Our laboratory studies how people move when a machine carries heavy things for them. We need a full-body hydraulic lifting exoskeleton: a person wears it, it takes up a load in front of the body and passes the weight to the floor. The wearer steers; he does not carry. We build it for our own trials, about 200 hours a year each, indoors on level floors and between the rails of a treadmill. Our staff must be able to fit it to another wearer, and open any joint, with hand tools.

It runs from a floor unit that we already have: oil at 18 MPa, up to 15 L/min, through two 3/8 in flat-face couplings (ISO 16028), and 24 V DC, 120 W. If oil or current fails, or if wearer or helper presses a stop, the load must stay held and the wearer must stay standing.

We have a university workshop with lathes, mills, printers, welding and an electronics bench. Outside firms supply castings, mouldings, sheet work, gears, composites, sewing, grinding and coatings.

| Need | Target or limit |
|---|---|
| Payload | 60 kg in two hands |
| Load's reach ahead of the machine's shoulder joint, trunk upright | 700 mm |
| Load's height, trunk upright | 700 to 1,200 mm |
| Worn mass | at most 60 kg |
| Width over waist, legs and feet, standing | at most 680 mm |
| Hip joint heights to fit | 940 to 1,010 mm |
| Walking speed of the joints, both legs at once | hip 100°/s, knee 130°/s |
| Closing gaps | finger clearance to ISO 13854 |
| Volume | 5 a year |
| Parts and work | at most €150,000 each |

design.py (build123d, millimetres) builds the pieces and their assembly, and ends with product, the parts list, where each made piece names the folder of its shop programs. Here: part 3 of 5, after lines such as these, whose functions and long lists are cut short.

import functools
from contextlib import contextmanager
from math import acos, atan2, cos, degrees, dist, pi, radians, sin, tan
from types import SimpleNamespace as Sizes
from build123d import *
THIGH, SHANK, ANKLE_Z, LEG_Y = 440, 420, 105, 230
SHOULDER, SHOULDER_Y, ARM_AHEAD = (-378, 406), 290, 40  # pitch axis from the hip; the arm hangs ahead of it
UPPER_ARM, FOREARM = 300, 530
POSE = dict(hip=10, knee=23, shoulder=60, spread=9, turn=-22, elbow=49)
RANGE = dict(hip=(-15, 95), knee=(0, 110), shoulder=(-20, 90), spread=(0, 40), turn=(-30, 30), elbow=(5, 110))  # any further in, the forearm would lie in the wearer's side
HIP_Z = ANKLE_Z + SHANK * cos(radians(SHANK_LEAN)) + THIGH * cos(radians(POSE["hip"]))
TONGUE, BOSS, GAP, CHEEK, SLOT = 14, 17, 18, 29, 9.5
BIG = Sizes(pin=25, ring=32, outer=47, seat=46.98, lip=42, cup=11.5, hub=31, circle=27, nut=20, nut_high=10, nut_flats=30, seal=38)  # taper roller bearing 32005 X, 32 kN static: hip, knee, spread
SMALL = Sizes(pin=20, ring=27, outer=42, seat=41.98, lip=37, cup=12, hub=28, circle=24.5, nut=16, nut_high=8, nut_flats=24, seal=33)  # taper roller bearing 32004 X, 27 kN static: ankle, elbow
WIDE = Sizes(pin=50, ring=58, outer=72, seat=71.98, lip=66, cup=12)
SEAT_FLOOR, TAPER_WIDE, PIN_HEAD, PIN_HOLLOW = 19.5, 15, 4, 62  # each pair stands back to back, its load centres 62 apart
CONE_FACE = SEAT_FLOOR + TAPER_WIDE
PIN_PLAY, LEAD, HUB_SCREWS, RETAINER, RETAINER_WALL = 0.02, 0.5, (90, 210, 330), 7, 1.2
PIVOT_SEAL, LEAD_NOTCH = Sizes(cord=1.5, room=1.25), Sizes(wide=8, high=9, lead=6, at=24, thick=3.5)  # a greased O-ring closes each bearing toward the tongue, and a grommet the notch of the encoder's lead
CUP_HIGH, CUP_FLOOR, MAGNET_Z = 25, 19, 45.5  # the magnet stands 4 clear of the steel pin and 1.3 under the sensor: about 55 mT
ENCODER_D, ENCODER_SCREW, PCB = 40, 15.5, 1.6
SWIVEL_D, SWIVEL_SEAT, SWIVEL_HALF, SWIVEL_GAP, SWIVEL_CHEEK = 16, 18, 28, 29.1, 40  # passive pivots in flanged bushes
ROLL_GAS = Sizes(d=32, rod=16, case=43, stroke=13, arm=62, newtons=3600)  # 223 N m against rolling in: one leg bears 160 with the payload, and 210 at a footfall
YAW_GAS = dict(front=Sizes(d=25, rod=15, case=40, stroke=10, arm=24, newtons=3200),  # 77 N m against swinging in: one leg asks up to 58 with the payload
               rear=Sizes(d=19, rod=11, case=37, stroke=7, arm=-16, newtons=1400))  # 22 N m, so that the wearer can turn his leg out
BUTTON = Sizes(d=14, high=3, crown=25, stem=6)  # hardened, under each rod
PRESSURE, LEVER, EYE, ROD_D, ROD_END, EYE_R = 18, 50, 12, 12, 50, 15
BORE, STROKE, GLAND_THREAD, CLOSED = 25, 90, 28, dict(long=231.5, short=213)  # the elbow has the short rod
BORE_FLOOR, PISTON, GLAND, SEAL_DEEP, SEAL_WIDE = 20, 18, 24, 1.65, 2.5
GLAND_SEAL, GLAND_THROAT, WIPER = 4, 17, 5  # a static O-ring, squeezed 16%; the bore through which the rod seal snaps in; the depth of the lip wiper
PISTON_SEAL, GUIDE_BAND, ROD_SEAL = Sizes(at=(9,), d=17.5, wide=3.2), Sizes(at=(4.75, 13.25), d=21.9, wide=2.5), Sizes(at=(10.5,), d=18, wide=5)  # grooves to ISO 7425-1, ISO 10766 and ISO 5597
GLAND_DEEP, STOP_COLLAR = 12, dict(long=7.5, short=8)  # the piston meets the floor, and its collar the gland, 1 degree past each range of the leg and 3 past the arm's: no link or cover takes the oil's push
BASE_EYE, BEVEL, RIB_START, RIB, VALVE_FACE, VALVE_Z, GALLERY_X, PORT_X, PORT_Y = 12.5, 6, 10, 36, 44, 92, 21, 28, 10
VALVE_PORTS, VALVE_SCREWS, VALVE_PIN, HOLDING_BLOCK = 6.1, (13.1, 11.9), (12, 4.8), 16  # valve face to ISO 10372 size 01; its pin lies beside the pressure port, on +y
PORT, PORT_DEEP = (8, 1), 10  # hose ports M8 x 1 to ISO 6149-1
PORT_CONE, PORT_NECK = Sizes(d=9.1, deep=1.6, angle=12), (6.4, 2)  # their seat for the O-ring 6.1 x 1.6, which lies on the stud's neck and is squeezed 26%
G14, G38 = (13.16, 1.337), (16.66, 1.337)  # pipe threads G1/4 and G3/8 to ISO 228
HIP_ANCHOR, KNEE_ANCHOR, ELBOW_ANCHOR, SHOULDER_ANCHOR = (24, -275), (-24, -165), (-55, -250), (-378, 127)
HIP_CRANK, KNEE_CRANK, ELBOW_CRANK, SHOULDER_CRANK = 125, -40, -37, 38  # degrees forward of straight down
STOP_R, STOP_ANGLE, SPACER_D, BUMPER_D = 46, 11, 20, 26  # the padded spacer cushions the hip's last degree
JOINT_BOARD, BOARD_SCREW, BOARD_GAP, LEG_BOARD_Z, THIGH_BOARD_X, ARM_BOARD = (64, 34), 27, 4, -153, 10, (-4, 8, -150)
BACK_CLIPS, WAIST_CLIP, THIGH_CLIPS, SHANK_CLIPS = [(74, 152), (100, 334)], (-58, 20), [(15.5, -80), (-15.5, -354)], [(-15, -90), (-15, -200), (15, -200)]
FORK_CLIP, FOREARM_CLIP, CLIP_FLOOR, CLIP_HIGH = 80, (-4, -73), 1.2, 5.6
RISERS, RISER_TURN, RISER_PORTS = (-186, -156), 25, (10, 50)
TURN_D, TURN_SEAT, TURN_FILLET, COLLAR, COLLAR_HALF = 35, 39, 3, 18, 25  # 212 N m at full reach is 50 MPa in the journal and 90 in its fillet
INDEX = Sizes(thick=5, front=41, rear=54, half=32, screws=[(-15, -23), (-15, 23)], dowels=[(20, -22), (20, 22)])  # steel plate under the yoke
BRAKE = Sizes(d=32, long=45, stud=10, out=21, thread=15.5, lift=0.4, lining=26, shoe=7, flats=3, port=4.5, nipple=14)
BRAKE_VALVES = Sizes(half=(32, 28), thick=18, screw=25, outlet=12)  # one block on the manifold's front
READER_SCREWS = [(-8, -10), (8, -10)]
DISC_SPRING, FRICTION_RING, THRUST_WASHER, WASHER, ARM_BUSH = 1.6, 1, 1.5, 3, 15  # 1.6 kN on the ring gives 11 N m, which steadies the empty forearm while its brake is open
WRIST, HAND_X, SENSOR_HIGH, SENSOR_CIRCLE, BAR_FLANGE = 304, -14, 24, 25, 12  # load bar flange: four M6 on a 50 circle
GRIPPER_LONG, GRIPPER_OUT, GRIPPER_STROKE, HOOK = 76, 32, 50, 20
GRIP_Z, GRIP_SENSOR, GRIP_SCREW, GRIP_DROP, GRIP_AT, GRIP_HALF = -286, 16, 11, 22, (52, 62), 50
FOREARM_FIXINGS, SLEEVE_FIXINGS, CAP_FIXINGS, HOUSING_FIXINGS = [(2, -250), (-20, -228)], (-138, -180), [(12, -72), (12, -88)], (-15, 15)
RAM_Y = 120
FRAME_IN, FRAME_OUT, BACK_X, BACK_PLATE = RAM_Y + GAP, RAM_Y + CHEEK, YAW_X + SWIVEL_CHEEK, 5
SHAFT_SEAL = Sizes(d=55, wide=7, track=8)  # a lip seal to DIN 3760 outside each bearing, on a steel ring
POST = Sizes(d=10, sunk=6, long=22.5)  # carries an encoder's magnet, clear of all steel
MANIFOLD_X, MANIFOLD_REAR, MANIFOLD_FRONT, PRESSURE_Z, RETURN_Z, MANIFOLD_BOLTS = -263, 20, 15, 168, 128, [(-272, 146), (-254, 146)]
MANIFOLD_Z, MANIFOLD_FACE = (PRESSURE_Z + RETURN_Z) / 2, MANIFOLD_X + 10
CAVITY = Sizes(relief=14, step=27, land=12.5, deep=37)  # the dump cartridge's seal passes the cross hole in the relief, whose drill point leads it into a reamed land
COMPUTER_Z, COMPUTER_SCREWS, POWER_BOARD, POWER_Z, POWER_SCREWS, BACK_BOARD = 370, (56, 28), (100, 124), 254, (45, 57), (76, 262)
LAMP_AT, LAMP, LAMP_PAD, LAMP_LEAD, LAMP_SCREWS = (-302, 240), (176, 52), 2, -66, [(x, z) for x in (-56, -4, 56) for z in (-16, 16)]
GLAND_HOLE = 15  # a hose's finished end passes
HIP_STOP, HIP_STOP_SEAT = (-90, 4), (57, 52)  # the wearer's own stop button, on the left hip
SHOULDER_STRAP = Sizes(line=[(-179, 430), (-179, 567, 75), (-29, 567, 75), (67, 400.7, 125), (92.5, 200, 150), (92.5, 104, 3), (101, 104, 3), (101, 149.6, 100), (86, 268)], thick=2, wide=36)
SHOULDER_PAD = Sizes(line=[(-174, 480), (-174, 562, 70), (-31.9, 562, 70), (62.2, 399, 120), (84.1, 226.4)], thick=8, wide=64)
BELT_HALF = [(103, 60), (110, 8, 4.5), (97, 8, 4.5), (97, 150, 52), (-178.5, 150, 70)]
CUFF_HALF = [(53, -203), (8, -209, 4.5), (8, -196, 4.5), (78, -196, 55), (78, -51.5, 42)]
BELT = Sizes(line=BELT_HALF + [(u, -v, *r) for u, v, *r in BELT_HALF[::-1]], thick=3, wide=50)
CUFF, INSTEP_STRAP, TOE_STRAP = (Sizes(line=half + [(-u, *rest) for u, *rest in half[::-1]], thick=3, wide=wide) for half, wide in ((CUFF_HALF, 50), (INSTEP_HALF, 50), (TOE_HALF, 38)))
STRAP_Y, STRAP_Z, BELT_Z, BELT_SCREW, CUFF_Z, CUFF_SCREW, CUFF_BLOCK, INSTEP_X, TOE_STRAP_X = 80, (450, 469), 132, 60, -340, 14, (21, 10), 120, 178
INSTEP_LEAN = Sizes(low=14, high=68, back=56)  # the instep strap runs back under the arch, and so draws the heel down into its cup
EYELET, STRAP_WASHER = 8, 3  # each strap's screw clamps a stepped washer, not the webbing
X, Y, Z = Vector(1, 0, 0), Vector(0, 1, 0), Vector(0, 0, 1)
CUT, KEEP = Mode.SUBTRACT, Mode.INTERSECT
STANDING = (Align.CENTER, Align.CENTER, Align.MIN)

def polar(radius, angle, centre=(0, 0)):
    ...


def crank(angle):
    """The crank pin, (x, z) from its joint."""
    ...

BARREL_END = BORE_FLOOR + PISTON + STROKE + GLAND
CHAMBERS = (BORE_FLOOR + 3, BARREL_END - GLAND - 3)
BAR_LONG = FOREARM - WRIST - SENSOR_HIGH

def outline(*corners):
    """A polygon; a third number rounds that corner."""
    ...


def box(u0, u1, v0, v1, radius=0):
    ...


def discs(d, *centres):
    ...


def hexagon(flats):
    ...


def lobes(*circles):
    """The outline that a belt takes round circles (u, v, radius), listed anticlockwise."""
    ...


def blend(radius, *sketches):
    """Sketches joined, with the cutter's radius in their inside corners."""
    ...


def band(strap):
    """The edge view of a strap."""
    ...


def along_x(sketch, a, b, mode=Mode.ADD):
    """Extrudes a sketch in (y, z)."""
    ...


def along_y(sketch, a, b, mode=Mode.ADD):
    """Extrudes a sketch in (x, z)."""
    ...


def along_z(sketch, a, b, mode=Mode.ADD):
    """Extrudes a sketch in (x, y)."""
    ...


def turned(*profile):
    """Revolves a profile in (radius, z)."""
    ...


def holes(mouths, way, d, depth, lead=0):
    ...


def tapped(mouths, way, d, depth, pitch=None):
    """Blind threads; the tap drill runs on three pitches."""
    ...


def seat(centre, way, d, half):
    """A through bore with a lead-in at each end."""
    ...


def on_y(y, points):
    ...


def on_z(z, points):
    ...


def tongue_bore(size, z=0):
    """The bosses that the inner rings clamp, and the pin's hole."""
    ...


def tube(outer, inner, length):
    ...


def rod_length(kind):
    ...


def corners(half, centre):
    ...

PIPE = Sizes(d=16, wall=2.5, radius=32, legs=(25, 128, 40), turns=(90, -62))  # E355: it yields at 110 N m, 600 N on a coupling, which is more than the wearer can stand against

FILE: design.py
def make_forearm_link():
    """A tongue at the elbow; at the wrist, ears for the cylinder and faces for both force sensors"""
    front, rear, ears = HAND_X + 30, HAND_X - 30, ELBOW_ANCHOR[0] - EYE_R
    board_x, board_y, board_z = ARM_BOARD
    with BuildPart() as p:
        along_y(blend(12, discs(36), outline((front, 0), (-front, 0), (-front, -84, 30), (-22, -114, 30), (-24, -218, 12), (-40, -226), (front, -226))), -TONGUE, TONGUE)
        along_y(outline((front, -216), (-24, -216), (ears, -241, 14), (ears, -268, 14), (rear, -268, 8.5), (rear, -WRIST), (front, -WRIST)), -CHEEK, CHEEK)
        along_x(box(-GAP, GAP, -278, -190, 8.5), ears, -35, CUT)
        along_x(box(-TONGUE, TONGUE, -279, -230, 9), -2, front, CUT)
        tongue_bore(SMALL)
        seat(on_y(0, [ELBOW_ANCHOR])[0], Y, EYE, CHEEK)
        holes([(HAND_X, 0, -WRIST)], Z, 26, 22)
        tapped(on_z(-WRIST, [polar(SENSOR_CIRCLE - 2, a, (HAND_X, 0)) for a in range(0, 360, 90)]), Z, 6, 11)
        holes([(board_x, -TONGUE, board_z + k * BOARD_SCREW) for k in (-1, 1)] + on_y(-TONGUE, [FOREARM_CLIP]), Y, 3, 2 * TONGUE)
        for k in (-1, 1):
            along_y(box(-30, 30, board_z - 36, board_z + 36), *sorted((k * board_y, k * TONGUE)), CUT)  # the board lies low, so that its plugs have room under the cover
            for top, bottom in ((-32, -64), (-82, -106)):
                along_y(box(-10, 8, bottom, top, 8.5), *sorted((k * 2, k * TONGUE)), CUT)
            along_y(box(-29, -6, -272, -238, 8.5), *sorted((k * 4, k * CHEEK)), CUT)
            tapped(on_y(k * CHEEK, FOREARM_FIXINGS + [(HAND_X + j * GRIP_SCREW, GRIP_Z) for j in (-1, 1)]), Y * -k, 4, 9)
    return p.part


def make_load_bar():
    """From the load sensor's face along -z: a flange, the bar outboard of the gripper, and the hook that is its fixed jaw."""
    with BuildPart() as p:
        along_x(outline((20, 0), (56, 0, 10), (56, -BAR_LONG, 12), (-18, -BAR_LONG, 5), (-18, HOOK - BAR_LONG, 2), (36, HOOK - BAR_LONG, 8.5), (36, -BAR_FLANGE, 8.5), (20, -BAR_FLANGE)), -19, 19)
        along_z(box(-25, 25, -25, 25), -BAR_FLANGE, 0)
        along_y(box(-11, 11, HOOK + 12 - BAR_LONG, -BAR_FLANGE - 20, 9), 36, 48, CUT)
        for k in (-1, 1):
            along_z(box(k * 14, k * 25, -25, 26), -BAR_LONG, HOOK - BAR_LONG, CUT)  # a straight driver passes the hook
        holes(on_z(0, [polar(SENSOR_CIRCLE, a) for a in range(45, 360, 90)]), -Z, 6.6, BAR_FLANGE)
        holes([(0, 0, -BAR_LONG)], Z, 8, HOOK)
    return p.part

def make_grip_frame():
    """From the grip sensor's face: inboard along +y, forward along -z. Either pair of holes is used, so that the grip hangs low on both sides."""
    with BuildPart() as p:
        along_x(lobes((8, 8, 8), (8, -28, 8), (GRIP_AT[0], -GRIP_AT[1], 14)) + box(0, 8, -28, 16), -GRIP_HALF - 8, GRIP_HALF + 8)
        along_z(box(-GRIP_HALF, GRIP_HALF, 8, 90), -90, 30, CUT)
        along_y(box(-GRIP_HALF, GRIP_HALF, -90, -18, 9), 0, 8, CUT)
        holes([(-GRIP_HALF - 8, GRIP_AT[0], -GRIP_AT[1])], X, 6.6, 2 * GRIP_HALF + 16)
        holes([(x, 0, z) for x, z in corners((GRIP_DROP, GRIP_SCREW), (0, 0))], Y, 4.5, 8)
    return p.part


def make_grip_bar():
    with BuildPart() as p:
        Cylinder(10, 2 * GRIP_HALF)
        chamfer(p.edges().filter_by(GeomType.CIRCLE), LEAD)
        for k in (-1, 1):
            tapped([(0, 0, k * GRIP_HALF)], Z * -k, 6, 14)
    return p.part


def make_lamp_plate():
    with BuildPart() as p:
        along_z(outline((-LAMP[0] / 2, -LAMP[1] / 2, 22), (LAMP[0] / 2, -LAMP[1] / 2, 10), (LAMP[0] / 2 - 12, LAMP[1] / 2, 16), (-LAMP[0] / 2, LAMP[1] / 2, 22)), -1, 1)
        holes(on_z(-1, LAMP_SCREWS), Z, 3.2, 2)
        holes([(LAMP_LEAD, 0, -1)], Z, 7, 2)  # the lamp's lead
    return p.part


# ---- harness and bindings
def strap(sizes, mouths=(), way=X):
    with BuildPart() as p:
        along_z(band(sizes), -sizes.wide / 2, sizes.wide / 2)
        if mouths:
            holes([Vector(at) - way * sizes.thick for at in mouths], way, EYELET, 2 * sizes.thick)
    return p.part


def make_shoulder_strap():
    """It loops round the belt and back up through its lowest adjuster."""
    return strap(SHOULDER_STRAP, [(SHOULDER_STRAP.line[0][0], z, 0) for z in STRAP_Z])


def make_shoulder_pad():
    with BuildPart() as p:
        along_z(band(SHOULDER_PAD), -SHOULDER_PAD.wide / 2, SHOULDER_PAD.wide / 2)
    return p.part


def make_belt():
    return strap(BELT, [(BELT_HALF[-1][0], k * BELT_SCREW, 0) for k in (-1, 1)])


def make_thigh_cuff():
    return strap(CUFF, [(k * CUFF_SCREW, CUFF_HALF[-1][1], 0) for k in (-1, 1)], Y)


def make_instep_strap():
    half, lean = INSTEP_STRAP.wide / 2, INSTEP_LEAN
    middle = [(0, -lean.back), (lean.low, -lean.back), (lean.high, 0), (130, 0)]
    with BuildPart() as p:
        along_z(band(INSTEP_STRAP), -lean.back - half, half)
        along_x(outline(*[(v, z - half) for v, z in middle], *[(v, z + half) for v, z in middle[::-1]]), -70, 70, KEEP)
    return p.part


def make_toe_strap():
    return strap(TOE_STRAP)


def make_back_pad():
    with BuildPart() as p:
        along_x(outline((-80, 212, 20), (80, 212, 20), (108, 300, 80), (100, 428, 25), (-100, 428, 25), (-108, 300, 80)), 0, 20)
    return p.part


def make_lumbar_pad():
    with BuildPart() as p:
        along_x(box(-135, 135, -36, 48, 20), 0, 20)
    return p.part


# ---- circuit boards, bare
def make_encoder_board():
    with BuildPart() as p:
        along_z(discs(ENCODER_D), 0, PCB)
        holes([(k * ENCODER_SCREW, 0, 0) for k in (-1, 1)], Z, 2.7, PCB)
    return p.part


def make_joint_board():
    with BuildPart() as p:
        along_z(box(-JOINT_BOARD[0] / 2, JOINT_BOARD[0] / 2, -JOINT_BOARD[1] / 2, JOINT_BOARD[1] / 2, 3), 0, PCB)
        holes([(k * BOARD_SCREW, 0, 0) for k in (-1, 1)], Z, 3.2, PCB)
    return p.part


def make_power_board():
    with BuildPart() as p:
        along_z(box(-POWER_BOARD[0] / 2, POWER_BOARD[0] / 2, -POWER_BOARD[1] / 2, POWER_BOARD[1] / 2, 3), 0, PCB)
        holes(on_z(0, corners(POWER_SCREWS, (0, 0))), Z, 3.2, PCB)
    return p.part


# ---- bought parts
CAP_HEADS = {2.5: (4.5, 2), 3: (5.5, 2.5), 4: (7, 3), 6: (10, 5), 8: (13, 6)}
BUTTON_HEADS = {3: (5.7, 1.65, 2), 4: (7.6, 2.2, 2.5), 5: (9.5, 2.75, 3), 6: (10.5, 3.3, 4)}


def stack(*steps, bore=0):
    """Round steps (diameter, z0, z1); a negative diameter is a hexagon across flats."""
    with BuildPart() as p:
        for d, z0, z1 in steps:
            along_z(discs(d) if d > 0 else hexagon(-d), z0, z1)
        if bore:
            holes([(0, 0, -200)], Z, bore, 400)
    return p.part


def cap_screw(d, length):
    head, key = CAP_HEADS[d]
    with BuildPart() as p:
        add(stack((d, -length, 0), (head, 0, d)))
        along_z(hexagon(key), d / 2, d, CUT)
    return p.part


def button_screw(d, length):
    head, high, key = BUTTON_HEADS[d]
    with BuildPart() as p:
        turned((0, -length), (d / 2, -length), (d / 2, 0), (head / 2, 0), (head / 2, high / 3), (key * 0.7, high), (0, high))
        along_z(hexagon(key), high / 3, high, CUT)
    return p.part


def e_clip(groove, outside, thick):
    with BuildPart() as p:
        add(tube(outside, groove, thick))
        along_z(outline((0, -groove * 0.4), (outside, -groove * 0.55), (outside, groove * 0.55), (0, groove * 0.4)), 0, thick, CUT)
    return p.part


def bearing_cup(size):
    r = size.outer / 2
    with BuildPart() as p:
        turned((r - 5, 0), (r, 0), (r, size.cup), (r - 1.6, size.cup))
    return p.part


def bearing_cone(size):
    """With its rollers and cage."""
    r = size.outer / 2 - 0.03
    with BuildPart() as p:
        turned((size.pin / 2, 0), (r - 5, 0), (r - 1.6, size.cup), (size.ring / 2 + 1, TAPER_WIDE), (size.pin / 2, TAPER_WIDE))
    return p.part


def port_fitting(*above, bore=0):
    """A stud end to ISO 6149-3, with its O-ring as fitted."""
    neck, deep = PORT_NECK
    with BuildPart() as p:
        add(stack((PORT[0], -8.5, -deep), (neck, -deep, 0), *above, bore=bore))
        with Locations((0, 0, -PORT_CONE.deep / 2)):
            Torus(neck / 2 + 0.4, 0.75)
    return p.part


def wiper():
    bore, r = ROD_D / 2, ROD_SEAL.d / 2
    with BuildPart() as p:
        turned((bore + 0.5, 0), (r, 0), (r, 3.5), (bore + 1.5, 3.5), (bore + 0.3, WIPER), (bore - 0.3, WIPER), (bore + 0.5, 3))
    return p.part


def gas_spring_case(size):
    """From its base along z."""
    with BuildPart() as p:
        along_z(discs(size.d), 0, size.case)
        holes([(0, 0, size.case)], -Z, size.rod + 0.06, size.stroke + 13)
        holes([(0, 0, 0)], Z, 6, 8)
    return p.part


def gas_spring_rod(size):
    return stack((size.rod, size.case - 12, size.case + size.stroke))


def u_cup():
    """Its lips face the oil, toward -z."""
    inner, outer, high = ROD_D / 2, ROD_SEAL.d / 2, ROD_SEAL.wide - 0.5
    with BuildPart() as p:
        turned((inner - 0.25, 0), (inner + 0.9, 0), ((inner + outer) / 2, high / 2), (outer - 0.9, 0), (outer + 0.15, 0), (outer - 0.1, high), (inner + 0.1, high))
    return p.part


def rest_button():
    r = BUTTON.d / 2
    with BuildPart() as p:
        with Locations((0, 0, BUTTON.high - BUTTON.crown)):
            Sphere(BUTTON.crown)
        Cylinder(r, BUTTON.high + 1, align=STANDING, mode=KEEP)
        along_z(discs(BUTTON.stem + 0.02), -6, 0)
    return p.part


def brake_case():
    """From its face along -z, with a swivel elbow toward -x."""
    port = -BRAKE.long - BRAKE.port
    with BuildPart() as p:
        add(stack((BRAKE.d, -BRAKE.long, 0), (12, port - BRAKE.port, -BRAKE.long)))
        along_x(discs(7, (0, port)), -BRAKE.nipple, 0)
        holes([(0, 0, 0)], -Z, BRAKE.stud + 0.06, BRAKE.long - 10)
    return p.part


def brake_valves():
    """On its face: pressure and return. Each side has an outlet for the spread and one for the turn."""
    size, coils = BRAKE_VALVES, corners((10, 16), (0, 0))
    with BuildPart() as p:
        add(block(2 * size.half[0], 2 * size.half[1], size.thick, 2, [(k * size.screw, 0) for k in (-1, 1)], 6.6))
        along_z(discs(17, *coils), size.thick, size.thick + 22)
        along_x(discs(7, *[(k * size.outlet, size.thick / 2) for k in (-1, 1)]), -size.half[0] - 10, size.half[0] + 10)
        holes([(0, z - MANIFOLD_Z, 0) for z in (PRESSURE_Z, RETURN_Z)], Z, 3, size.thick / 2)
    return p.part


def turn_scale():
    with BuildPart() as p:
        along_z((discs(2 * INDEX.front + 3) - discs(2 * INDEX.front + 0.1)) & outline((0, 0), polar(80, -40), polar(80, 40)), 0.2, INDEX.thick - 0.2)
    return p.part


def turn_reader():
    """On the collar's front face, from its top edge."""
    with BuildPart() as p:
        along_y(outline((0, -14), (4, -14), (4, -5), (8, -5), (8, 5), (2, 5), (2, 0), (0, 0)), -12, 12)
        holes([(0, y, z) for y, z in READER_SCREWS], X, 3.2, 4)
    return p.part


def hose_gland():
    """It opens at its slit to go over the finished hose."""
    with BuildPart() as p:
        add(stack((GLAND_HOLE + 0.1, -10, 0), (-17, 0, 6), (12, 6, 30), bore=8.4))
        along_z(box(0, 12, -0.1, 0.1), -10, 30, CUT)
    return p.part


def lead_grommet():
    """Bedded in the notch with silicone sealant, slit to take the lead, and squeezed shut against the cheek."""
    with BuildPart() as p:
        along_y(box(-LEAD_NOTCH.wide / 2, LEAD_NOTCH.wide / 2, -0.6, LEAD_NOTCH.high) - discs(2, (0, LEAD_NOTCH.lead)), -LEAD_NOTCH.thick, 0)
    return p.part


def shaft_seal():
    """Its lip faces the bearing, toward -z."""
    bore, r = SHAFT_SEAL.d / 2, WIDE.outer / 2
    with BuildPart() as p:
        turned((bore - 0.3, 1.5), (bore + 2, 0.5), (bore + 2, SHAFT_SEAL.wide - 2), (r - 1.5, SHAFT_SEAL.wide - 2), (r - 1.5, 0), (r + 0.1, 0), (r + 0.1, SHAFT_SEAL.wide), (bore + 0.5, SHAFT_SEAL.wide))
    return p.part


def disc_spring():
    with BuildPart() as p:
        turned((8.15, DISC_SPRING - 1.25), (15, 0), (15.75, 0), (15.75, 1.25), (9, DISC_SPRING), (8.15, DISC_SPRING))
    return p.part


def rod_end():
    """Female rod end 12, ISO 12240-4 series K; the ball lies at the origin, the shank along -z."""
    with BuildPart() as p:
        along_y(discs(32), -6, 6)
        along_y(discs(15.4), -8, 8)
        turned((0, -ROD_END), (8.75, -ROD_END), (8.75, -24), (5.5, -14), (0, -14))
        holes([(0, -8, 0)], Y, EYE, 16)
        holes([(0, 0, -ROD_END)], Z, ROD_D, 22)
    return p.part


def valve_plate(high):
    """Outline, ports, screws and locating pin to ISO 10372 size 01."""
    along_z(box(-16.5, 16.5, -20, 20, 3), 0, high)
    holes(on_z(0, corners(VALVE_SCREWS, (0, 0))), Z, 4.3, high)
    holes(on_z(0, [polar(VALVE_PORTS, a) for a in range(0, 360, 90)]), Z, 3.5, high)
    along_z(discs(2, VALVE_PIN), -2, 0)


def holding_block():
    """Two pilot-operated checks in the plate; their pilot's solenoid, with the release knob on its end, lies along the barrel."""
    with BuildPart() as p:
        valve_plate(HOLDING_BLOCK)
        holes(on_z(HOLDING_BLOCK, [VALVE_PIN]), -Z, 2.5, 3)
        for d, near, far in ((12, 20, 22), (20, 22, 48), (11, 48, 54)):
            along_y(discs(d, (0, HOLDING_BLOCK / 2)), -far, -near)
    return p.part


def servo_valve():
    with BuildPart() as p:
        valve_plate(16)
        along_z(box(-9, 9, -17, 17, 5), 16, 29)
        fillet(p.edges().group_by(Axis.Z)[-1], 3)
    return p.part


def riser():
    """Two swivel elbows on a stud: in at the top from the rear, out at the bottom to the front."""
    low, high = RISER_PORTS
    with BuildPart() as p:
        add(stack((6, -8, 0), (14, 0, 30), (-13, 30, 38), (14, 38, high + 7)))
        along_x(discs(11, (0, low)), 0, 16)
        along_x(discs(11, (0, high)), -42, 0)
        holes([(0, 0, low - 2)], Z, 5, high - low + 4)
        holes([(0, 0, low)], X, 4, 16)
        holes([(0, 0, high)], -X, 4, 42)
    return p.part


def cable_clip():
    """The cable snaps in along x, over the screw."""
    with BuildPart() as p:
        add(block(12, 10, 9.5, 1.5, [(0, 0)], 3.2))
        along_x(discs(5.2, (0, CLIP_HIGH)) + box(-1.5, 1.5, CLIP_HIGH, 10), -6, 6, CUT)
        holes([(0, 0, CLIP_FLOOR)], Z, 6.2, 10)
    return p.part


def countersunk_screw(d, length, key):
    with BuildPart() as p:
        turned((0, -length), (d / 2, -length), (d / 2, -0.62 * d), (1.12 * d, 0), (0, 0))
        along_z(hexagon(key), -2.2, 0, CUT)
    return p.part


def end_washer():
    with BuildPart() as p:
        turned((3.3, -4), (16, -4), (16, -1), (15, 0), (6.72, 0), (3.3, -3.42))
    return p.part


def tether_plug():
    """It mates with the floor unit's extension: pressure, cable and return."""
    with BuildPart() as p:
        along_z(box(-45, 45, -20, 20, 10), 24, 70)
        along_z(discs(24, (-28, 0), (28, 0)) + discs(16), 0, 24)
    return p.part


def dump_valve():
    return stack((CAVITY.land - 0.05, 1.5 - CAVITY.deep, -CAVITY.step - 1), (11, -CAVITY.step - 1, -10), (16, -10, 0), (21, 0, 14), (36, 14, 38), (-19, 38, 44))


def force_sensor(d, high, own, own_d, tapped_at, tap):
    """Sunk holes for its own screws, and threads for the tool."""
    with BuildPart() as p:
        along_z(discs(d), 0, high)
        holes(on_z(0, own), Z, own_d + 0.5, high)
        holes(on_z(high, own), -Z, CAP_HEADS[own_d][0] + 0.6, own_d + 2)
        holes(on_z(high, tapped_at), -Z, tap, high / 2 + 2)
    return p.part


def gripper_body():
    with BuildPart() as p:
        along_z(box(-24, 24, -24, 24, 5), 0, GRIPPER_LONG)
        along_z(box(20, 44, -14, 14, 3), 6, 62)
        along_y(discs(11, (36, 34)), -36, 36)
        along_x(discs(10, (-30, 34), (30, 34)), 12, 36)
        along_x(discs(19, (0, 17), (0, 51)), 44, 62)  # one coil shuts the jaw and one opens it
        holes([(0, 0, 6)], Z, 16.06, GRIPPER_LONG)
        mounts = [polar(SENSOR_CIRCLE, a) for a in range(45, 360, 90)]
        holes(on_z(0, mounts), Z, 6.6, GRIPPER_LONG)
        holes(on_z(12, mounts), Z, 14, GRIPPER_LONG)
    return p.part


def gripper_rod():
    with BuildPart() as p:
        along_z(discs(16), 6 + GRIPPER_STROKE / 2, GRIPPER_LONG + GRIPPER_OUT)
        holes([(0, 0, GRIPPER_LONG + GRIPPER_OUT)], -Z, 8, 14)
    return p.part


def grip_sleeve():
    """The enabling bar lies under the fingers, and both buttons under the thumb."""
    with BuildPart() as p:
        along_z(discs(30), 0, 98)
        along_x(box(-6, 6, 22, 76, 4), 0, 19)
        along_x(discs(8, (0, 78), (0, 89)), -17, 0)
        holes([(0, 0, 0)], Z, 19.5, 98)  # stretched onto the bar
    return p.part


def jaw_pad():
    with BuildPart() as p:
        turned((0, -12), (4, -12), (4, 0), (17, 0), (17, 16, 8), (0, 16))
    return p.part


def lifting_eye():
    with BuildPart() as p:
        add(stack((12, -20.5, 0), (30, 0, 9)))
        with Locations(Plane.YZ.shift_origin((0, 0, 26))):
            Torus(21, 6)
    return p.part


def block(long, wide, high, radius, bores=(), d=0):
    with BuildPart() as p:
        along_z(box(-long / 2, long / 2, -wide / 2, wide / 2, radius), 0, high)
        if bores:
            holes(on_z(0, bores), Z, d, high)
    return p.part


def computer():
    with BuildPart() as p:
        add(block(122, 72, 2, 4, corners(COMPUTER_SCREWS, (0, 0)), 3.4))
        add(block(100, 72, 30, 4))
    return p.part


def snap_buckle(wide):
    """Each end of the webbing is threaded into a ladder lock."""
    with BuildPart() as p:
        along_z(box(-23, 23, -wide / 2 - 3, wide / 2 + 3, 2.5), -4.5, 9)
        for k in (-1, 1):
            along_z(box(k * 7, k * 23, -wide / 2 - 0.2, wide / 2 + 0.2), -1.4, 1.4, CUT)
            along_z(box(k * 5, k * 12, -wide / 2 - 0.2, wide / 2 + 0.2), -4.5, 9, CUT)
    return p.part


def frame_buckle():
    with BuildPart() as p:
        along_z(box(-26, 26, -23, 23, 8), -2, 5)
        along_z(box(-21, 8, -18, 18, 5), -2, 5, CUT)
        along_z(box(13, 21, -18, 18, 3), -2, 5, CUT)
        along_z(box(-26, 26, -18.2, 18.2), -0.9, 3, CUT)
    return p.part


# ---- list of pieces
BLUE, RED, BRIGHT, DARK, GREY = "#1d4585 paint", "#74302f paint", "aluminium", "#23272e anodised", "#6b6f76 anodised"
AL, STEEL = "aluminium 7075-T6", "alloy steel 42CrMo4"  # the steel is bought quenched and tempered, about 30 HRC
SIDES = {-1: "right", 1: "left"}
pieces, makers = {}, {}


def thread(male, size, z0, z1, at=(0, 0)):
    return {"male": male, "d": size[0], "pitch": size[1], "from": [*at, z0], "to": [*at, z1]}


def made(material, finish, *names, **more):
    for name in names:
        folder = name.lower().replace(" ", "_")
        pieces[name] = {"folder": folder, "material": material, "finish": finish, **more}
        makers[name] = globals()["make_" + folder]


def bought(name, sold_as, maker, **more):
    pieces[name], makers[name] = {"bought": sold_as, **more}, maker


def both(*names):
    return [f"{name} {side}" for name in names for side in SIDES.values()]


made("PA12", BLUE, "Ankle ring", "Shoulder drum", "Upper arm sleeve", *both("Upper thigh cover", "Lower thigh cover", "Front shank cover", "Rear shank cover", "Knee cap", "Waist cover", "Waist tail", "Heel tray",
                                                                          "Shoulder housing", "Shoulder cap", "Forearm cover", "Pack top", "Pack middle", "Pack bottom", "Pack collar", "Pack flank"))
made("PA12", RED, *both("Upper thigh liner", "Lower thigh liner", "Front shank liner", "Rear shank liner", "Waist liner"))
made("PA12", "black paint", "Heel cup")
made("PA12", "#a9a28c paint", "Knee guard")
made(AL, BRIGHT, "Thigh plate", "Mirrored thigh plate", "Thigh spacer", "Cuff block", "Sole plate", "Knee fork", "Shank link", "Ankle link", "Hip arm", "Hip block", "Mirrored hip block", "Ankle gimbal", "Yaw block", "Inner plate", "Shoulder beam", "Manifold", "Bearing tube", "Shoulder shaft", "Shoulder block", "Mirrored shoulder block", "Shoulder yoke",
     "Upper arm shaft", "Elbow fork", "Forearm link", "Spacer", "Magnet post", "Grip bar", "Encoder cup 62", "Encoder cup 56", *both("Shoulder crank", "Foot plate"))
made(AL, DARK, "Load bar", "Grip frame", "Waist beam", "Side plate", "Tether bracket", "Tether cap")
made("aluminium 6061-T6", BRIGHT, "Back plate", "Retainer 64", "Retainer 58", "Lamp plate")
made(STEEL, "nickel", "Pivot pin 25", "Pivot pin 20", "Crank pin", "Anchor pin", "Swivel pin", "Preload ring 50", "Preload ring 25", "Preload ring 20", "Index plate")
made(STEEL, "nickel", "Brake shoe", threads=[thread(False, (BRAKE.stud, 1), 0, BRAKE.shoe)])
made("acetal (POM)", "black plastic", "Eye sleeve")
made("phenolic laminate", "#5a3a22 plastic", "Friction ring", "Brake lining")
made("structural steel S355", "zinc steel", "Tether pipe")
made("spring steel", "zinc steel", "Centring spring", "Ankle spring", "Yaw spring")
made("rubber NBR", "#4a463c rubber", "Tread", "Insole")
made("fabric", "#1b1c20 fabric", "Shoulder strap", "Belt", "Thigh cuff")
made("fabric", "#a9aab0 fabric", "Instep strap", "Toe strap")
made("foam", "#26272b foam", "Shoulder pad", "Sole pad")
made("foam", "#55565a foam", "Back pad")
made("foam", "#8a3036 foam", "Lumbar pad")
made("FR4", "#1f8f6a plastic", "Encoder board", "Joint board", "Power board")
made(AL, "#77808f anodised", "Barrel", threads=[thread(False, (GLAND_THREAD, 1.5), BARREL_END, BARREL_END - GLAND_DEEP)])
made("phosphor bronze", "bronze", "Gland", threads=[thread(True, (GLAND_THREAD, 1.5), GLAND - 3, 13)])
for rod_kind in CLOSED:
    made(STEEL, "chrome", "Piston rod " + rod_kind, threads=[thread(True, (12, 1.75), PISTON + rod_length(rod_kind) - 26, PISTON + rod_length(rod_kind))])
bought("Bore seal", "ORING 21.5x2", lambda: Torus(BORE / 2 - 0.75, 1), material="rubber NBR")
SEAL = dict(material="TPU", finish="#2f8f86 plastic")
bought("Piston seal", "polyurethane piston glide ring with its energiser, 25 x 17.5 x 3.2, 25 MPa", lambda: tube(BORE + 0.5, PISTON_SEAL.d - 0.5, PISTON_SEAL.wide - 0.2), grams=1, **SEAL)
bought("Guide band", "guide strip 2.5 x 1.55, bronze-filled PTFE", lambda: tube(BORE - 0.04, GUIDE_BAND.d, GUIDE_BAND.wide - 0.2), material="PTFE", finish="#6b4f35 plastic", grams=1, flexible=True)
bought("Rod seal", "polyurethane U-cup rod seal 12 x 18 x 4.5, 40 MPa", u_cup, grams=1, **SEAL)
bought("Wiper", "press-in lip wiper 12 x 18 x 3.5/5", wiper, grams=2, **SEAL)
for size, number, masses in ((BIG, "32005 X", (76, 39)), (SMALL, "32004 X", (63, 35)), (WIDE, "32910", (118, 63))):
    for ring_name, half_name, ring_maker, grams in zip(("Inner", "Outer"), ("cone", "cup"), (bearing_cone, bearing_cup), masses):
        bought(f"{ring_name} ring {size.pin}", f"taper roller bearing {number}, {size.pin} x {size.outer} x {TAPER_WIDE}: its {half_name}", functools.partial(ring_maker, size), material="bearing steel 100Cr6", finish="steel", grams=grams)
for size in (BIG, SMALL):
    bought(f"Lock nut M{size.nut}", f"ISO4035 M{size.nut}x1.5", functools.partial(stack, (-size.nut_flats, 0, size.nut_high), bore=size.nut))
    bought(f"Pivot seal {size.seal}", f"ORING {size.seal}x{PIVOT_SEAL.cord}", functools.partial(Torus, (size.seal + PIVOT_SEAL.cord) / 2, PIVOT_SEAL.cord / 2), material="rubber NBR")
bought("Shaft seal", "radial lip seal DIN 3760 A 55 x 72 x 7, NBR", shaft_seal, material="rubber NBR", finish="black rubber", grams=18)
bought("Lead grommet", "slit cable grommet 8 x 9 for a 2 mm lead, NBR", lead_grommet, material="rubber NBR", finish="black rubber", grams=0.4)
bought("Self-locking nut", "ISO10511 M16x1.5", lambda: stack((-24, 0, 14.8), (21, 14.8, 19.6), bore=16))
bought("Lock nut M12", "ISO4035 M12", lambda: stack((-18, 0, 6), bore=12))
bought("Washer M16", "ISO7089 M16", lambda: tube(30, 17, WASHER))
bought("Disc spring", "disc spring DIN 2093 B 31.5, 2.15 free, 1.6 kN as fitted", disc_spring, material="spring steel", finish="blackened steel", grams=6)
bought("End washer", "countersunk shaft-end washer GN 184-32, for M6", end_washer, material="steel", finish="blackened steel", grams=22)
for d, length, key in ((5, 16, 3), (6, 16, 4), (8, 20, 5), (8, 25, 5)):
    bought(f"Countersunk screw M{d}x{length}", f"ISO10642 M{d}x{length}", functools.partial(countersunk_screw, d, length, key))
bought("Strap washer", "stepped washer for webbing, M5", lambda: stack((EYELET + 0.3, 0, STRAP_WASHER - 1), (16, STRAP_WASHER - 1, STRAP_WASHER), bore=5.3), material="stainless steel", finish="stainless steel", grams=2)
bought("Clip 9", "DIN6799 9", lambda: e_clip(9, 18.5, 1.1))
bought("Clip 12", "DIN6799 12", lambda: e_clip(12, 23, 1.3))
bought("Insert", "INSERT M4x8", lambda: stack((5, -8, 0), bore=4))
bought("Magnet", "encoder magnet 6 x 3, NdFeB, magnetised across its diameter", lambda: stack((6, 0, 3)), material="steel", finish="nickel", grams=0.6)
bought("Lamp screw", "TAPPING 2.9x9.5", lambda: stack((2.9, -9.5, 0), (5.5, 0, 1.6), (4, 1.6, 2.4)))
bought("Cover screw", "TAPPING 3.5x13", lambda: stack((3.5, -13, 0), (6.6, 0, 1.7), (5, 1.7, 2.9)))
for d, length in ((8, 24), (8, 16), (6, 14)):
    bought(f"Dowel {d}x{length}", f"ISO2338 {d}x{length}", functools.partial(stack, (d, 0, length)))
BUSH = dict(material="sintered bronze", finish="bronze")
bought("Swivel bush", "flanged plain bearing bush, PTFE-lined bronze, 16 x 18 x 12", lambda: stack((SWIVEL_SEAT, -11, 0), (24, 0, 1), bore=SWIVEL_D), grams=7, **BUSH)
bought("Arm bush", "plain bearing bush, PTFE-lined bronze, 35 x 39 x 15", lambda: tube(TURN_SEAT + 0.04, TURN_D, ARM_BUSH), grams=26, **BUSH)
bought("Thrust washer", "plain thrust washer, PTFE-lined bronze, 18 x 32 x 1.5", lambda: tube(32, 18, THRUST_WASHER), grams=6, **BUSH)
bought("Eye bush", "flanged plain bearing bush, PTFE-lined bronze, 12 x 14 x 12", lambda: stack((14, -11, 0), (20, 0, 0.9), bore=EYE), grams=5, **BUSH)
for gas_name, gas, masses in (("Roll", ROLL_GAS, (142, 38)), ("Front yaw", YAW_GAS["front"], (75, 25)), ("Rear yaw", YAW_GAS["rear"], (46, 14))):
    gas_unit = f"nitrogen gas spring ISO 11901, {gas.d} x {gas.case + gas.stroke}, stroke {gas.stroke}, charged to {gas.newtons} N"
    bought(gas_name + " gas spring", gas_unit, functools.partial(gas_spring_case, gas), material="steel", finish="blackened steel", grams=masses[0], threads=[thread(False, (6, 1), 0, 8)])
    bought(gas_name + " plunger", gas_unit, functools.partial(gas_spring_rod, gas), material="steel", finish="chrome", grams=masses[1])
bought("Rest button", "hardened crowned rest button 14 x 3, stem 6 r6", rest_button, material="steel", finish="blackened steel", grams=4)
bought("Rod end", "rod end with spherical plain bearing, ISO 12240-4 series K, 12, M12", rod_end, material="steel", finish="zinc steel", grams=95, threads=[thread(False, (12, 1.75), -ROD_END, 22 - ROD_END)])
bought("Stop bumper", "polyurethane stop sleeve 20 x 26 x 35", lambda: tube(BUMPER_D, SPACER_D, 35), material="TPU", finish="#b9a98a plastic", grams=9)
bought("Servo valve", "miniature hydraulic servo valve ISO 10372-01, 7 L/min, 21 MPa, 40 mA, with port seals", servo_valve, material="aluminium", finish=DARK, grams=95)
bought("Holding valve", "sandwich load-holding valve ISO 10372-01: two pilot-operated checks, 21 MPa shock reliefs and a pilot solenoid 24 V 5 W, normally closed, with port seals and a throttled pull release for hand or cable", holding_block, material="aluminium", finish=DARK, grams=125)
FITTING = dict(material="steel", finish="zinc steel")
bought("Pressure sensor", "miniature pressure sensor M5, 25 MPa, amplified, 3.3 V, with seal", lambda: stack((5, -5, 0), (-8, 0, 5), (7, 5, 15)), grams=5, threads=[thread(True, (5, 0.8), 0, -5)], **FITTING)
STUD = thread(True, PORT, -PORT_NECK[1], -8.5)
bought("Hose end", "swivel hose end M8x1, ISO 6149-3, for DN4 hose, 28 MPa, with seal", lambda: port_fitting((11.8, 0, 1.6), (-12, 1.6, 7), (8, 7, 10), (11, 10, 28), bore=4), grams=17, threads=[STUD], **FITTING)
bought("Port plug", "sealing plug M8x1, ISO 6149-4", lambda: port_fitting((11.8, 0, 3.5)), grams=5, threads=[STUD], **FITTING)
bought("Gallery plug", "taper sealing plug DIN 906 M8x1", lambda: stack((8, -6, 0)), grams=2, threads=[thread(True, (8, 1), 0, -6)], **FITTING)
bought("Manifold plug", "taper sealing plug DIN 906 G1/4", lambda: stack((G14[0], -9, -0.5)), grams=7, threads=[thread(True, G14, -0.5, -9)], **FITTING)
bought("Pipe union", "compression stud coupling 16S G3/8, ISO 8434-1", lambda: stack((G38[0], -12, 0), (22, 0, 2), (-27, 2, 9), (24, 9, 14), bore=9) + stack((-30, 14, 32), bore=PIPE.d), grams=125, threads=[thread(True, G38, 0, -12)], **FITTING)
bought("Tether coupling", "flat-face quick coupling 3/8 in, ISO 16028, for 16 mm pipe", lambda: stack((-30, -18, 0), bore=PIPE.d) + stack((20, 0, 8), (26, 8, 40), (-22, 40, 50), (21, 50, 74), bore=9), grams=225, **FITTING)
bought("Cable clip", "screw-mount cable clip for 5 mm, M3", cable_clip, material="PA6", finish="black plastic", grams=0.7)
bought("Tether plug", "DC power plug 24 V 10 A, in one block with two 3/8 in flat-face quick couplings, ISO 16028", tether_plug, material="aluminium", finish=DARK, grams=450)
bought("Hose riser", "double swivel elbow for DN4 hose, on an M6 stud", riser, grams=70, threads=[thread(True, (6, 1), 0, -8)], **FITTING)
bought("Hose gland", "slit push-in hose guide 8 x 15, polyurethane", hose_gland, material="TPU", finish="#d4d5d8 plastic", grams=4)
bought("Dump valve", "solenoid cartridge valve M16x1.5, normally open, 24 V 12 W, with manual override and a captive face seal", dump_valve, grams=230, threads=[thread(True, (16, 1.5), 0, -10)], **FITTING)
LOAD_HOLES, SENSOR_HOLES = [polar(SENSOR_CIRCLE, a) for a in range(45, 360, 90)], [polar(SENSOR_CIRCLE - 2, a) for a in range(0, 360, 90)]
GRIP_HOLES, GRIP_SENSOR_HOLES = [(0, k * GRIP_SCREW) for k in (-1, 1)], [(k * GRIP_SCREW, 0) for k in (-1, 1)]
bought("Load sensor", "three-axis force sensor 1 kN, 100 Nm, amplified, 3.3 V", lambda: force_sensor(60, SENSOR_HIGH, SENSOR_HOLES, 6, LOAD_HOLES, 6), material="aluminium", finish=GREY, grams=170,
       threads=[thread(False, (6, 1), SENSOR_HIGH, SENSOR_HIGH / 2 - 2, at) for at in LOAD_HOLES])
bought("Grip sensor", "three-axis force sensor 500 N, amplified, 3.3 V", lambda: force_sensor(34, GRIP_SENSOR, GRIP_SENSOR_HOLES, 4, GRIP_HOLES, 4), material="aluminium", finish="aluminium", grams=40,
       threads=[thread(False, (4, 0.7), GRIP_SENSOR, GRIP_SENSOR / 2 - 2, at) for at in GRIP_HOLES])
SPRING_CLAMP = "spring clamping cylinder 32 x 45, pulls 6 kN, opened 0.4 by oil from 15 MPa, stud M10x1, with a swivel elbow for DN2 hose"
bought("Brake cylinder", SPRING_CLAMP, brake_case, grams=175, **FITTING)
bought("Brake stud", SPRING_CLAMP, lambda: stack((BRAKE.stud, 12 - BRAKE.long, BRAKE.out)), material="steel", finish="steel", grams=45, threads=[thread(True, (BRAKE.stud, 1), BRAKE.out - BRAKE.thread, BRAKE.out)])
bought("Brake valves", "valve block with four 3/2 seat valves 24 V 3 W, 21 MPa, vented when dead, with face seals and DN2 outlets", brake_valves, material="aluminium", finish=DARK, grams=290)
bought("Turn scale", "absolute magnetic scale tape, 1.5 x 5", turn_scale, material="stainless steel", finish="blackened steel", grams=2)
bought("Turn reader", "absolute magnetic encoder read head, two separate channels with pulse-width outputs, 3.3 V", turn_reader, material="aluminium", finish=DARK, grams=8)
GRIPPER = "hydraulic block cylinder 20/16 x 50 with 5 MPa reducer, pilot-operated check valve and two-coil 4/3 seat valve 24 V 5 W with manual override, closed when dead"
bought("Gripper cylinder", GRIPPER, gripper_body, material="aluminium", finish=GREY, grams=560)
bought("Gripper rod", GRIPPER, gripper_rod, material="steel", finish="chrome", grams=115, threads=[thread(False, (8, 1.25), GRIPPER_LONG + GRIPPER_OUT, GRIPPER_LONG + GRIPPER_OUT - 14)])
bought("Jaw pad", "polyurethane buffer 34 x 16 on an M8 stud", jaw_pad, material="TPU", finish="#d9cf96 plastic", grams=22, threads=[thread(True, (8, 1.25), 0, -12)])
bought("Grip sleeve", "rubber grip 20 x 30 x 98 with three-position enabling switch, two contacts 24 V, and two thumb buttons", grip_sleeve, material="rubber", finish="black rubber", grams=60)
bought("Sole load cell", "button load cell 2 kN, amplified, 3.3 V", lambda: stack((25.8, 0, 7), (8, 7, 8)), material="stainless steel", finish="stainless steel", grams=24)
bought("Lifting eye", "eye bolt DIN 580 M12", lifting_eye, grams=170, threads=[thread(True, (12, 1.75), 0, -20.5)], **FITTING)
bought("Board spacer", "nylon spacer 3.2 x 6 x 4", lambda: tube(6, 3.2, BOARD_GAP), material="PA6", finish="white plastic", grams=0.1)
bought("Computer", "single-board computer with CAN and inertial sensor, 24 V 15 W", computer, material="aluminium", finish=DARK, grams=260)
bought("Lamp", "COB LED strip 24 V 2 W, 120 x 14", lambda: block(120, 14, 1.5, 5), material="aluminium", finish="#e9e63a plastic", grams=6)
bought("Stop button", "emergency stop button 22 mm, two NC contacts, 24 V 3 A", lambda: stack((22, -36, 0), (30, 0, 4), (16, 4, 8), (34, 8, 16)), material="PA6", finish="#c0281e plastic", grams=45,
       threads=[thread(True, (22, 1), 0, -18)])
bought("Button nut", "panel nut M22x1", lambda: stack((-27, 0, 5), bore=22), material="PA6", finish="black plastic", grams=2, threads=[thread(False, (22, 1), 0, 5)])
bought("Release knob", "spring-return pull knob 18 on a panel bush M10x1, for a 4 mm Bowden cable", lambda: stack((7, -22, -12), (10, -12, 0), (-14, 0, 2), (6, 2, 12), (18, 12, 18)), material="aluminium", finish="#d8b21f anodised", grams=14,
       threads=[thread(True, (10, 1), 0, -12)])
bought("Knob nut", "panel nut M10x1", lambda: stack((-13, 0, 3), bore=10), grams=2, threads=[thread(False, (10, 1), 0, 3)], **FITTING)
bought("Calf bumper", "rubber buffer 26 x 24", lambda: stack((26, 0, 20), (22, 20, 24)), material="rubber", finish="black rubber", grams=14)
bought("Hose tie", "hook-and-loop cable tie 25 wide", lambda: stack((30, -12.5, 12.5), bore=17), material="fabric", finish="#1b1c20 fabric", grams=4)
bought("Frame buckle", "adjuster clip for 36 mm webbing", frame_buckle, grams=30, **FITTING)
for width, grams in ((BELT.wide, 22), (TOE_STRAP.wide, 16)):
    bought(f"Snap buckle {width}", f"side-release clip for {width} mm webbing, with ladder locks", functools.partial(snap_buckle, width), material="acetal (POM)", finish="black plastic", grams=grams)


@functools.cache
def shape(name):
    return makers[name]()


# ---- putting it together: each copy gets its place, its body and its step of the order
places, bodies, joins, joints, stops, loops, springs, followers, drives = {}, {"back": []}, [], [], [], [], [], [], []
frames, carriers = {}, {}
open_steps = [[]]
FREE = dict(spread_brake=BRAKE.lift, turn_brake=BRAKE.lift)


def facing(at, z, x=None):
    return Plane(tuple(at), x_dir=x, z_dir=z).location


def point(frame, *at):
    return (frame * Pos(*at)).position


def way(frame, direction):
    return point(frame, *direction) - frame.position


def listed(vector):
    return [round(v, 7) for v in vector]


def handed(piece, s):
    return piece if s > 0 else "Mirrored " + piece.lower()


def place(piece, body, frame):
    places.setdefault(piece, []).append(frame)
    bodies.setdefault(body, []).append(f"{piece}-{len(places[piece])}")
    return bodies[body][-1]


def step(copies, *moves):
    """moves: from its place outward."""
    path = {"path": [listed(m) for m in moves]} if len(moves) > 1 else {"from": listed(moves[0].normalized()), "travel": round(moves[0].length)}
    open_steps[-1].append({"put": copies, **(path if open_steps[-1] else {})})


def put(piece, body, *at, by=Z * 40, on=None, how="press"):
    """Copies that come in together, along `by` in the piece's own frame."""
    copies = [place(piece, body, frame) for frame in at]
    step(copies, *[way(at[0], move) for move in (by if isinstance(by, list) else [by])])
    joins.extend([copy, on, how] for copy in copies if on)
    return copies[0]


@contextmanager
def group(name, *moves):
    """What is put inside is built aside first."""
    open_steps.append([])
    yield
    steps = open_steps.pop()
    open_steps[-1].append({"group": name, "steps": steps})
    step(["@" + name], *moves)


def screws(d, length, body, frame, points, out=Z, button=False, sunk=0, aside=()):
    name = f"{'Button' if button else 'Cap'} screw M{d}x{length}"
    bought(name, f"{'ISO7380' if button else 'ISO4762'} M{d}x{length}", functools.partial(button_screw if button else cap_screw, d, length))
    put(name, body, *[frame * facing(at, out) for at in points], by=[Z * (length + sunk + 2), *aside])


def hinge(name, on, moves, frame, axis, ends, between=None, **more):
    joints.append({"name": name, "type": "hinge", "on": on, "moves": moves, "at": listed(frame.position), "axis": listed(way(frame, axis)), "range": list(ends), **more})
    stops.extend({"joint": name, "at": end, "between": between} for end in ends if between)

def from_pose(name):
    return [end - POSE[name] for end in RANGE[name]]


def stroke(kind, angle):
    anchor, at, sense = dict(hip=(HIP_ANCHOR, HIP_CRANK, -1), knee=((KNEE_ANCHOR[0], KNEE_ANCHOR[1] + THIGH), KNEE_CRANK, -1), elbow=(ELBOW_ANCHOR, ELBOW_CRANK, -1),
                             shoulder=((0, SHOULDER_ANCHOR[1] - SHOULDER[1]), SHOULDER_CRANK, 1))[kind]
    before, after = (dist(anchor, crank(at + sense * (POSE[kind] + turn))) for turn in (0, angle))
    return int(100 * (after - before)) / 100


def turns(*sides, **angles):
    driven = ("hip", "knee", "shoulder", "elbow")
    values = {name + " cylinder" if name in driven else name.replace("_", " "): stroke(name, angle) if name in driven else angle for name, angle in angles.items()}
    return {f"{side} {name}": value for side in sides or SIDES.values() for name, value in values.items()}


def encoder_board(name, body, frame):
    frames[name + " encoder"], carriers[name + " encoder"] = frame, body
    put("Encoder board", body, frame, by=Z * 15)
    screws(2.5, 6, body, frame, [(k * ENCODER_SCREW, 0, PCB) for k in (-1, 1)], sunk=15)


def cups(size, frame, cheeks, fork_body, tongue_body):
    """Pressed in on the bench, each over its preload ring. cheeks: the copies that take them, on the frame's +z and -z."""
    for side, cheek in zip((frame, frame * Rot(0, 180, 0)), cheeks):
        put(f"Preload ring {size.pin}", tongue_body, side * Pos(0, 0, BOSS), by=Z * 30)
        put(f"Pivot seal {size.seal}", tongue_body, side * Pos(0, 0, SEAT_FLOOR - PIVOT_SEAL.room / 2), by=Z * 30)
        put(f"Outer ring {size.pin}", fork_body, side * Pos(0, 0, SEAT_FLOOR), by=Z * 30, on=cheek)


def magnet(body, frame, seat_copy):
    post = put("Magnet post", body, frame, on=seat_copy, how="glue")
    put("Magnet", body, frame * Pos(0, 0, POST.long - 3), on=post, how="glue")


def pivot(name, size, frame, fork_body, tongue_body, ring=False):
    """frame: z toward the encoder."""
    cup = frame * Pos(0, 0, CHEEK)
    back, pattern = frame * Rot(0, 180, 0), [polar(size.circle, a) for a in HUB_SCREWS]
    for side in (frame, back):
        put(f"Inner ring {size.pin}", tongue_body, side * Pos(0, 0, SEAT_FLOOR), by=Z * 20)
    pin = put(f"Pivot pin {size.pin}", tongue_body, frame, by=Z * 90)
    put(f"Lock nut M{size.nut}", tongue_body, back * Pos(0, 0, CONE_FACE), by=Z * 15)
    magnet(tongue_body, frame * Pos(0, 0, MAGNET_Z - POST.long), pin)
    put(f"Retainer {2 * size.hub + 2}", fork_body, back * Pos(0, 0, CHEEK), by=Z * 20)
    screws(3, 12, fork_body, back, on_z(CHEEK + RETAINER, pattern), sunk=20)
    with group(name + " encoder cup", way(cup, Z * 40)):
        holder = put(f"Encoder cup {2 * size.hub}", fork_body, cup)
        put("Lead grommet", fork_body, cup * Pos(0, -LEAD_NOTCH.at, 0), by=-Z * 15, on=holder, how="glue")
    if ring:
        put("Ankle ring", fork_body, cup * Pos(0, 0, CUP_HIGH))
    screws(3, 35, fork_body, cup, on_z(CUP_HIGH + 3 * ring, pattern))
    encoder_board(name, fork_body, cup * Pos(0, 0, CUP_FLOOR))


def clipped_pin(piece, clip, half, body, frame):
    """The clip is pushed on from the frame's -x."""
    put(piece, body, frame, by=Z * (2 * half + 8))
    put(clip, body, frame * Pos(0, 0, -half - 0.22) * Rot(180, 0, 0), by=-X * 18)


def swivel_bushes(piece, body, frame, half, seat_copy):
    return [put(piece, body, side * Pos(0, 0, half), by=Z * 20, on=seat_copy) for side in (frame, frame * Rot(180, 0, 0))]


def spring(piece, sizes, frame, body, other, by=Z * 40, **more):
    copy = put(piece, body, frame, by=by)
    springs.append({"copy": copy, "from": [body, listed(frame.position)], "to": [other, listed(point(frame, 0, 0, sizes.fitted))], **more})


def gas_spring(kind, size, name, body, frame, button):
    """Its plunger follows a rest button, as far as its own end stop."""
    case, plunger = place(kind + " gas spring", body, frame), place(kind + " plunger", name, frame)
    step([case, plunger], way(frame, Z * 90))
    joints.append({"name": name, "type": "slide", "on": body, "moves": name, "at": listed(frame.position), "axis": listed(way(frame, Z)), "range": [-size.stroke, 0]})
    followers.append({"joint": name, "between": [plunger, button], "toward": 1})
    return case, plunger


def board(piece, name, body, frame, pattern=((-BOARD_SCREW, 0), (BOARD_SCREW, 0))):
    frames[name + " board"], carriers[name + " board"] = frame * Pos(0, 0, BOARD_GAP), body
    put("Board spacer", body, *[frame * Pos(*at) for at in pattern], by=Z * 10)
    put(piece, body, frames[name + " board"], by=Z * 15)
    screws(3, 10, body, frame, on_z(BOARD_GAP + PCB, pattern))


def cylinder(name, holder, anchor, driven, pin, axis, speed, last=False, wide=False, **more):
    """A cylinder from `anchor` on one link to the crank `pin` on the other. The last one on a limb has its far ports plugged."""
    case, rod, end, long = name + " barrel", name + " rod", BARREL_END, (pin - anchor).length
    z = (pin - anchor) / long
    arm = anchor - axis - z * (anchor - axis).dot(z)
    frames[case] = frame = facing(anchor, z, arm.normalized())
    kind, rod_size = name.split()[1], "short" if wide else "long"
    out = long - CLOSED[rod_size]
    top, base, valve = frame * Pos(0, 0, end), frame * Pos(0, 0, RIB_START) * Rot(180, 0, 0), frame * facing((VALVE_FACE, 0, VALVE_Z), X, Y)
    with group(name + " cylinder", way(frame, X * 70)):
        body = put("Barrel", case, frame)
        swivel_bushes("Eye bush", case, frame * Rot(90, 0, 0), BOSS, body)
        with group(name + " piston and rod", z * 150):
            piston, gland = frame * Pos(0, 0, BORE_FLOOR + out), top * Pos(0, 0, -GLAND)
            moving = put("Piston rod " + rod_size, rod, piston)
            put("Piston seal", rod, piston * Pos(0, 0, PISTON_SEAL.at[0] - PISTON_SEAL.wide / 2 + 0.1), by=-Z * 15)
            for at in GUIDE_BAND.at:
                open_steps[-1].append({"put": [place("Guide band", rod, piston * Pos(0, 0, at - GUIDE_BAND.wide / 2 + 0.1))], "in_place": "wound"})
            with group(name + " gland", z * 160):
                gland_copy = put("Gland", case, gland)
                put("Bore seal", case, gland * Pos(0, 0, GLAND_SEAL), by=-Z * 10)
                put("Rod seal", case, gland * Pos(0, 0, ROD_SEAL.at[0] - ROD_SEAL.wide / 2 + 0.25), by=-Z * 15)
                put("Wiper", case, gland * Pos(0, 0, GLAND + 5 - WIPER), by=Z * 15, on=gland_copy)
        put("Lock nut M12", rod, frame * Pos(0, 0, long - ROD_END - 6))
        put("Rod end", rod, frame * Pos(0, 0, long))
        for ports in (top, base):
            put("Gallery plug", case, ports * Pos(GALLERY_X, 0, 0))
            put("Port plug" if last and ports is top else "Hose end", case, *[ports * Pos(PORT_X, k * PORT_Y, 0) for k in (-1, 1)])
        put("Pressure sensor", case, *[frame * facing((RIB, 0, at), X) for at in CHAMBERS])
        put("Holding valve", case, valve)
        put("Servo valve", case, valve * Pos(0, 0, HOLDING_BLOCK))
        screws(4, 40, case, valve, on_z(HOLDING_BLOCK + 16, corners(VALVE_SCREWS, (0, 0))))
    outboard = Y if way(frame, Y).Y * anchor.Y > 0 else -Y
    clipped_pin("Anchor pin", "Clip 9", CHEEK, holder, frame * facing((0, 0, 0), outboard, -X))
    eye = frame * facing((0, 0, long), -outboard if holder == "back" else outboard, -X)
    if wide:
        put("Eye sleeve", driven, eye * Pos(0, 0, 8.15), eye * Pos(0, 0, 0.15 - GAP), by=-X * 40)
    clipped_pin("Anchor pin" if wide else "Crank pin", "Clip 9", CHEEK if wide else TONGUE, driven, eye)
    joints.append({"name": name + " anchor", "type": "hinge", "on": holder, "moves": case, "at": listed(anchor), "axis": listed(way(frame, Y))})
    joints.append({"name": name + " cylinder", "type": "slide", "on": case, "moves": rod, "at": listed(anchor), "axis": listed(z), "range": sorted(stroke(kind, end) for end in from_pose(kind)), **more})
    loops.append({"between": [rod, driven], "at": listed(pin), "axis": listed(way(frame, Y))})
    push = PRESSURE * pi * BORE ** 2 / 4  # rated with a tenth lost; the holding valve is the brake. Every load is lifted by pushing: the pull is a quarter less
    drives.append({"joint": name + " cylinder", "by": [body, moving], "rated": round(0.9 * push, -1), "peak": round(push, -1), "speed": round(radians(speed) * LEVER), "brake": True})


def covers(cover_piece, liner_piece, body, frame, s, fixings, face, first=(), tilt=0, button=False):
    """Screws go from the wearer's side through liner and link into the cover's inserts."""
    with group(cover_piece, *[way(frame, move) for move in (*first, Y * s * 120)]):
        copy = put(cover_piece, body, frame * Rot(0, -tilt, 0))
        put("Insert", body, *[frame * facing(at, Y * -s) for at in on_y(s * face, fixings)], by=Z * 10, on=copy)
        if button:
            put("Stop button", body, frame * facing(*on_y(HIP_STOP_SEAT[0], [HIP_STOP]), Y))
            put("Button nut", body, frame * facing(*on_y(HIP_STOP_SEAT[1], [HIP_STOP]), -Y), by=Z * 110)
    if liner_piece:
        step([place(liner_piece, body, frame * Rot(0, -tilt, 0))], Y * -s * 100)
    grip = face + 5 * bool(liner_piece)
    screws(4, 5 * ((face + grip + 8) // 5), body, frame, on_y(-s * grip, fixings), Y * -s, sunk=60 - grip if liner_piece else 0)
    return copy


def buckled(piece, buckle, body, frame, buckles):
    """Webbing is threaded through its buckles. buckles: their places."""
    fittings = [place(buckle, body, at) for at in buckles]
    step(fittings, way(buckles[0], Z * 10))
    webbing = place(piece, body, frame)
    open_steps[-1].append({"put": [webbing], "in_place": "threaded"})
    joins.extend([webbing, fitting, "clamp"] for fitting in fittings)
    return webbing


def strap_screws(d, length, body, frame, points, out):
    put("Strap washer", body, *[frame * facing(at, out) for at in points], by=Z * 10)
    screws(d, length, body, frame, [Vector(at) + out * STRAP_WASHER for at in points], out, button=True)


# strain relief on each side of a joint: link, seat, the way out and the cable's way, on the left side
CLIP_SEATS = {
    "low back": ("back", (BACK_X, *BACK_CLIPS[0]), -X, -Z), "high back": ("back", (BACK_X, *BACK_CLIPS[1]), -X, Z), "waist": ("waist", *on_y(-TONGUE, [WAIST_CLIP]), -Y, X),
    "high thigh": ("thigh", *on_y(-CHEEK, THIGH_CLIPS[:1]), -Y, -Z), "low thigh": ("thigh", *on_y(CHEEK, THIGH_CLIPS[1:]), Y, -Z),
    **{name: ("shank", at, Y, along) for name, at, along in zip(("high shank", "calf", "shin"), on_y(TONGUE, SHANK_CLIPS), (-Z, Z, Z))},
    "fork": ("upper arm", (0, -CHEEK, FORK_CLIP - UPPER_ARM), -Y, -Z), "forearm": ("forearm", *on_y(-TONGUE, [FOREARM_CLIP]), -Y, -Z),
}


def clips(s, *links):
    for link, (x, y, z), out, along in CLIP_SEATS.values():
        if link in links:
            body = link if link == "back" else f"{SIDES[s]} {link}"
            frame = frames[body] * facing((x, s * y, z), (out.X, s * out.Y, 0), along)
            put("Cable clip", body, frame, by=Z * 10)
            screws(3, 6, body, frame, [(0, 0, CLIP_FLOOR)], button=True, sunk=9)


frames["back"] = BACK = Pos(0, 0, HIP_Z)


def pitch_frame(s):
    return BACK * Pos(SHOULDER[0], 0, SHOULDER[1]) * Rot(0, -POSE["shoulder"], 0) * Pos(0, s * RAM_Y, 0)
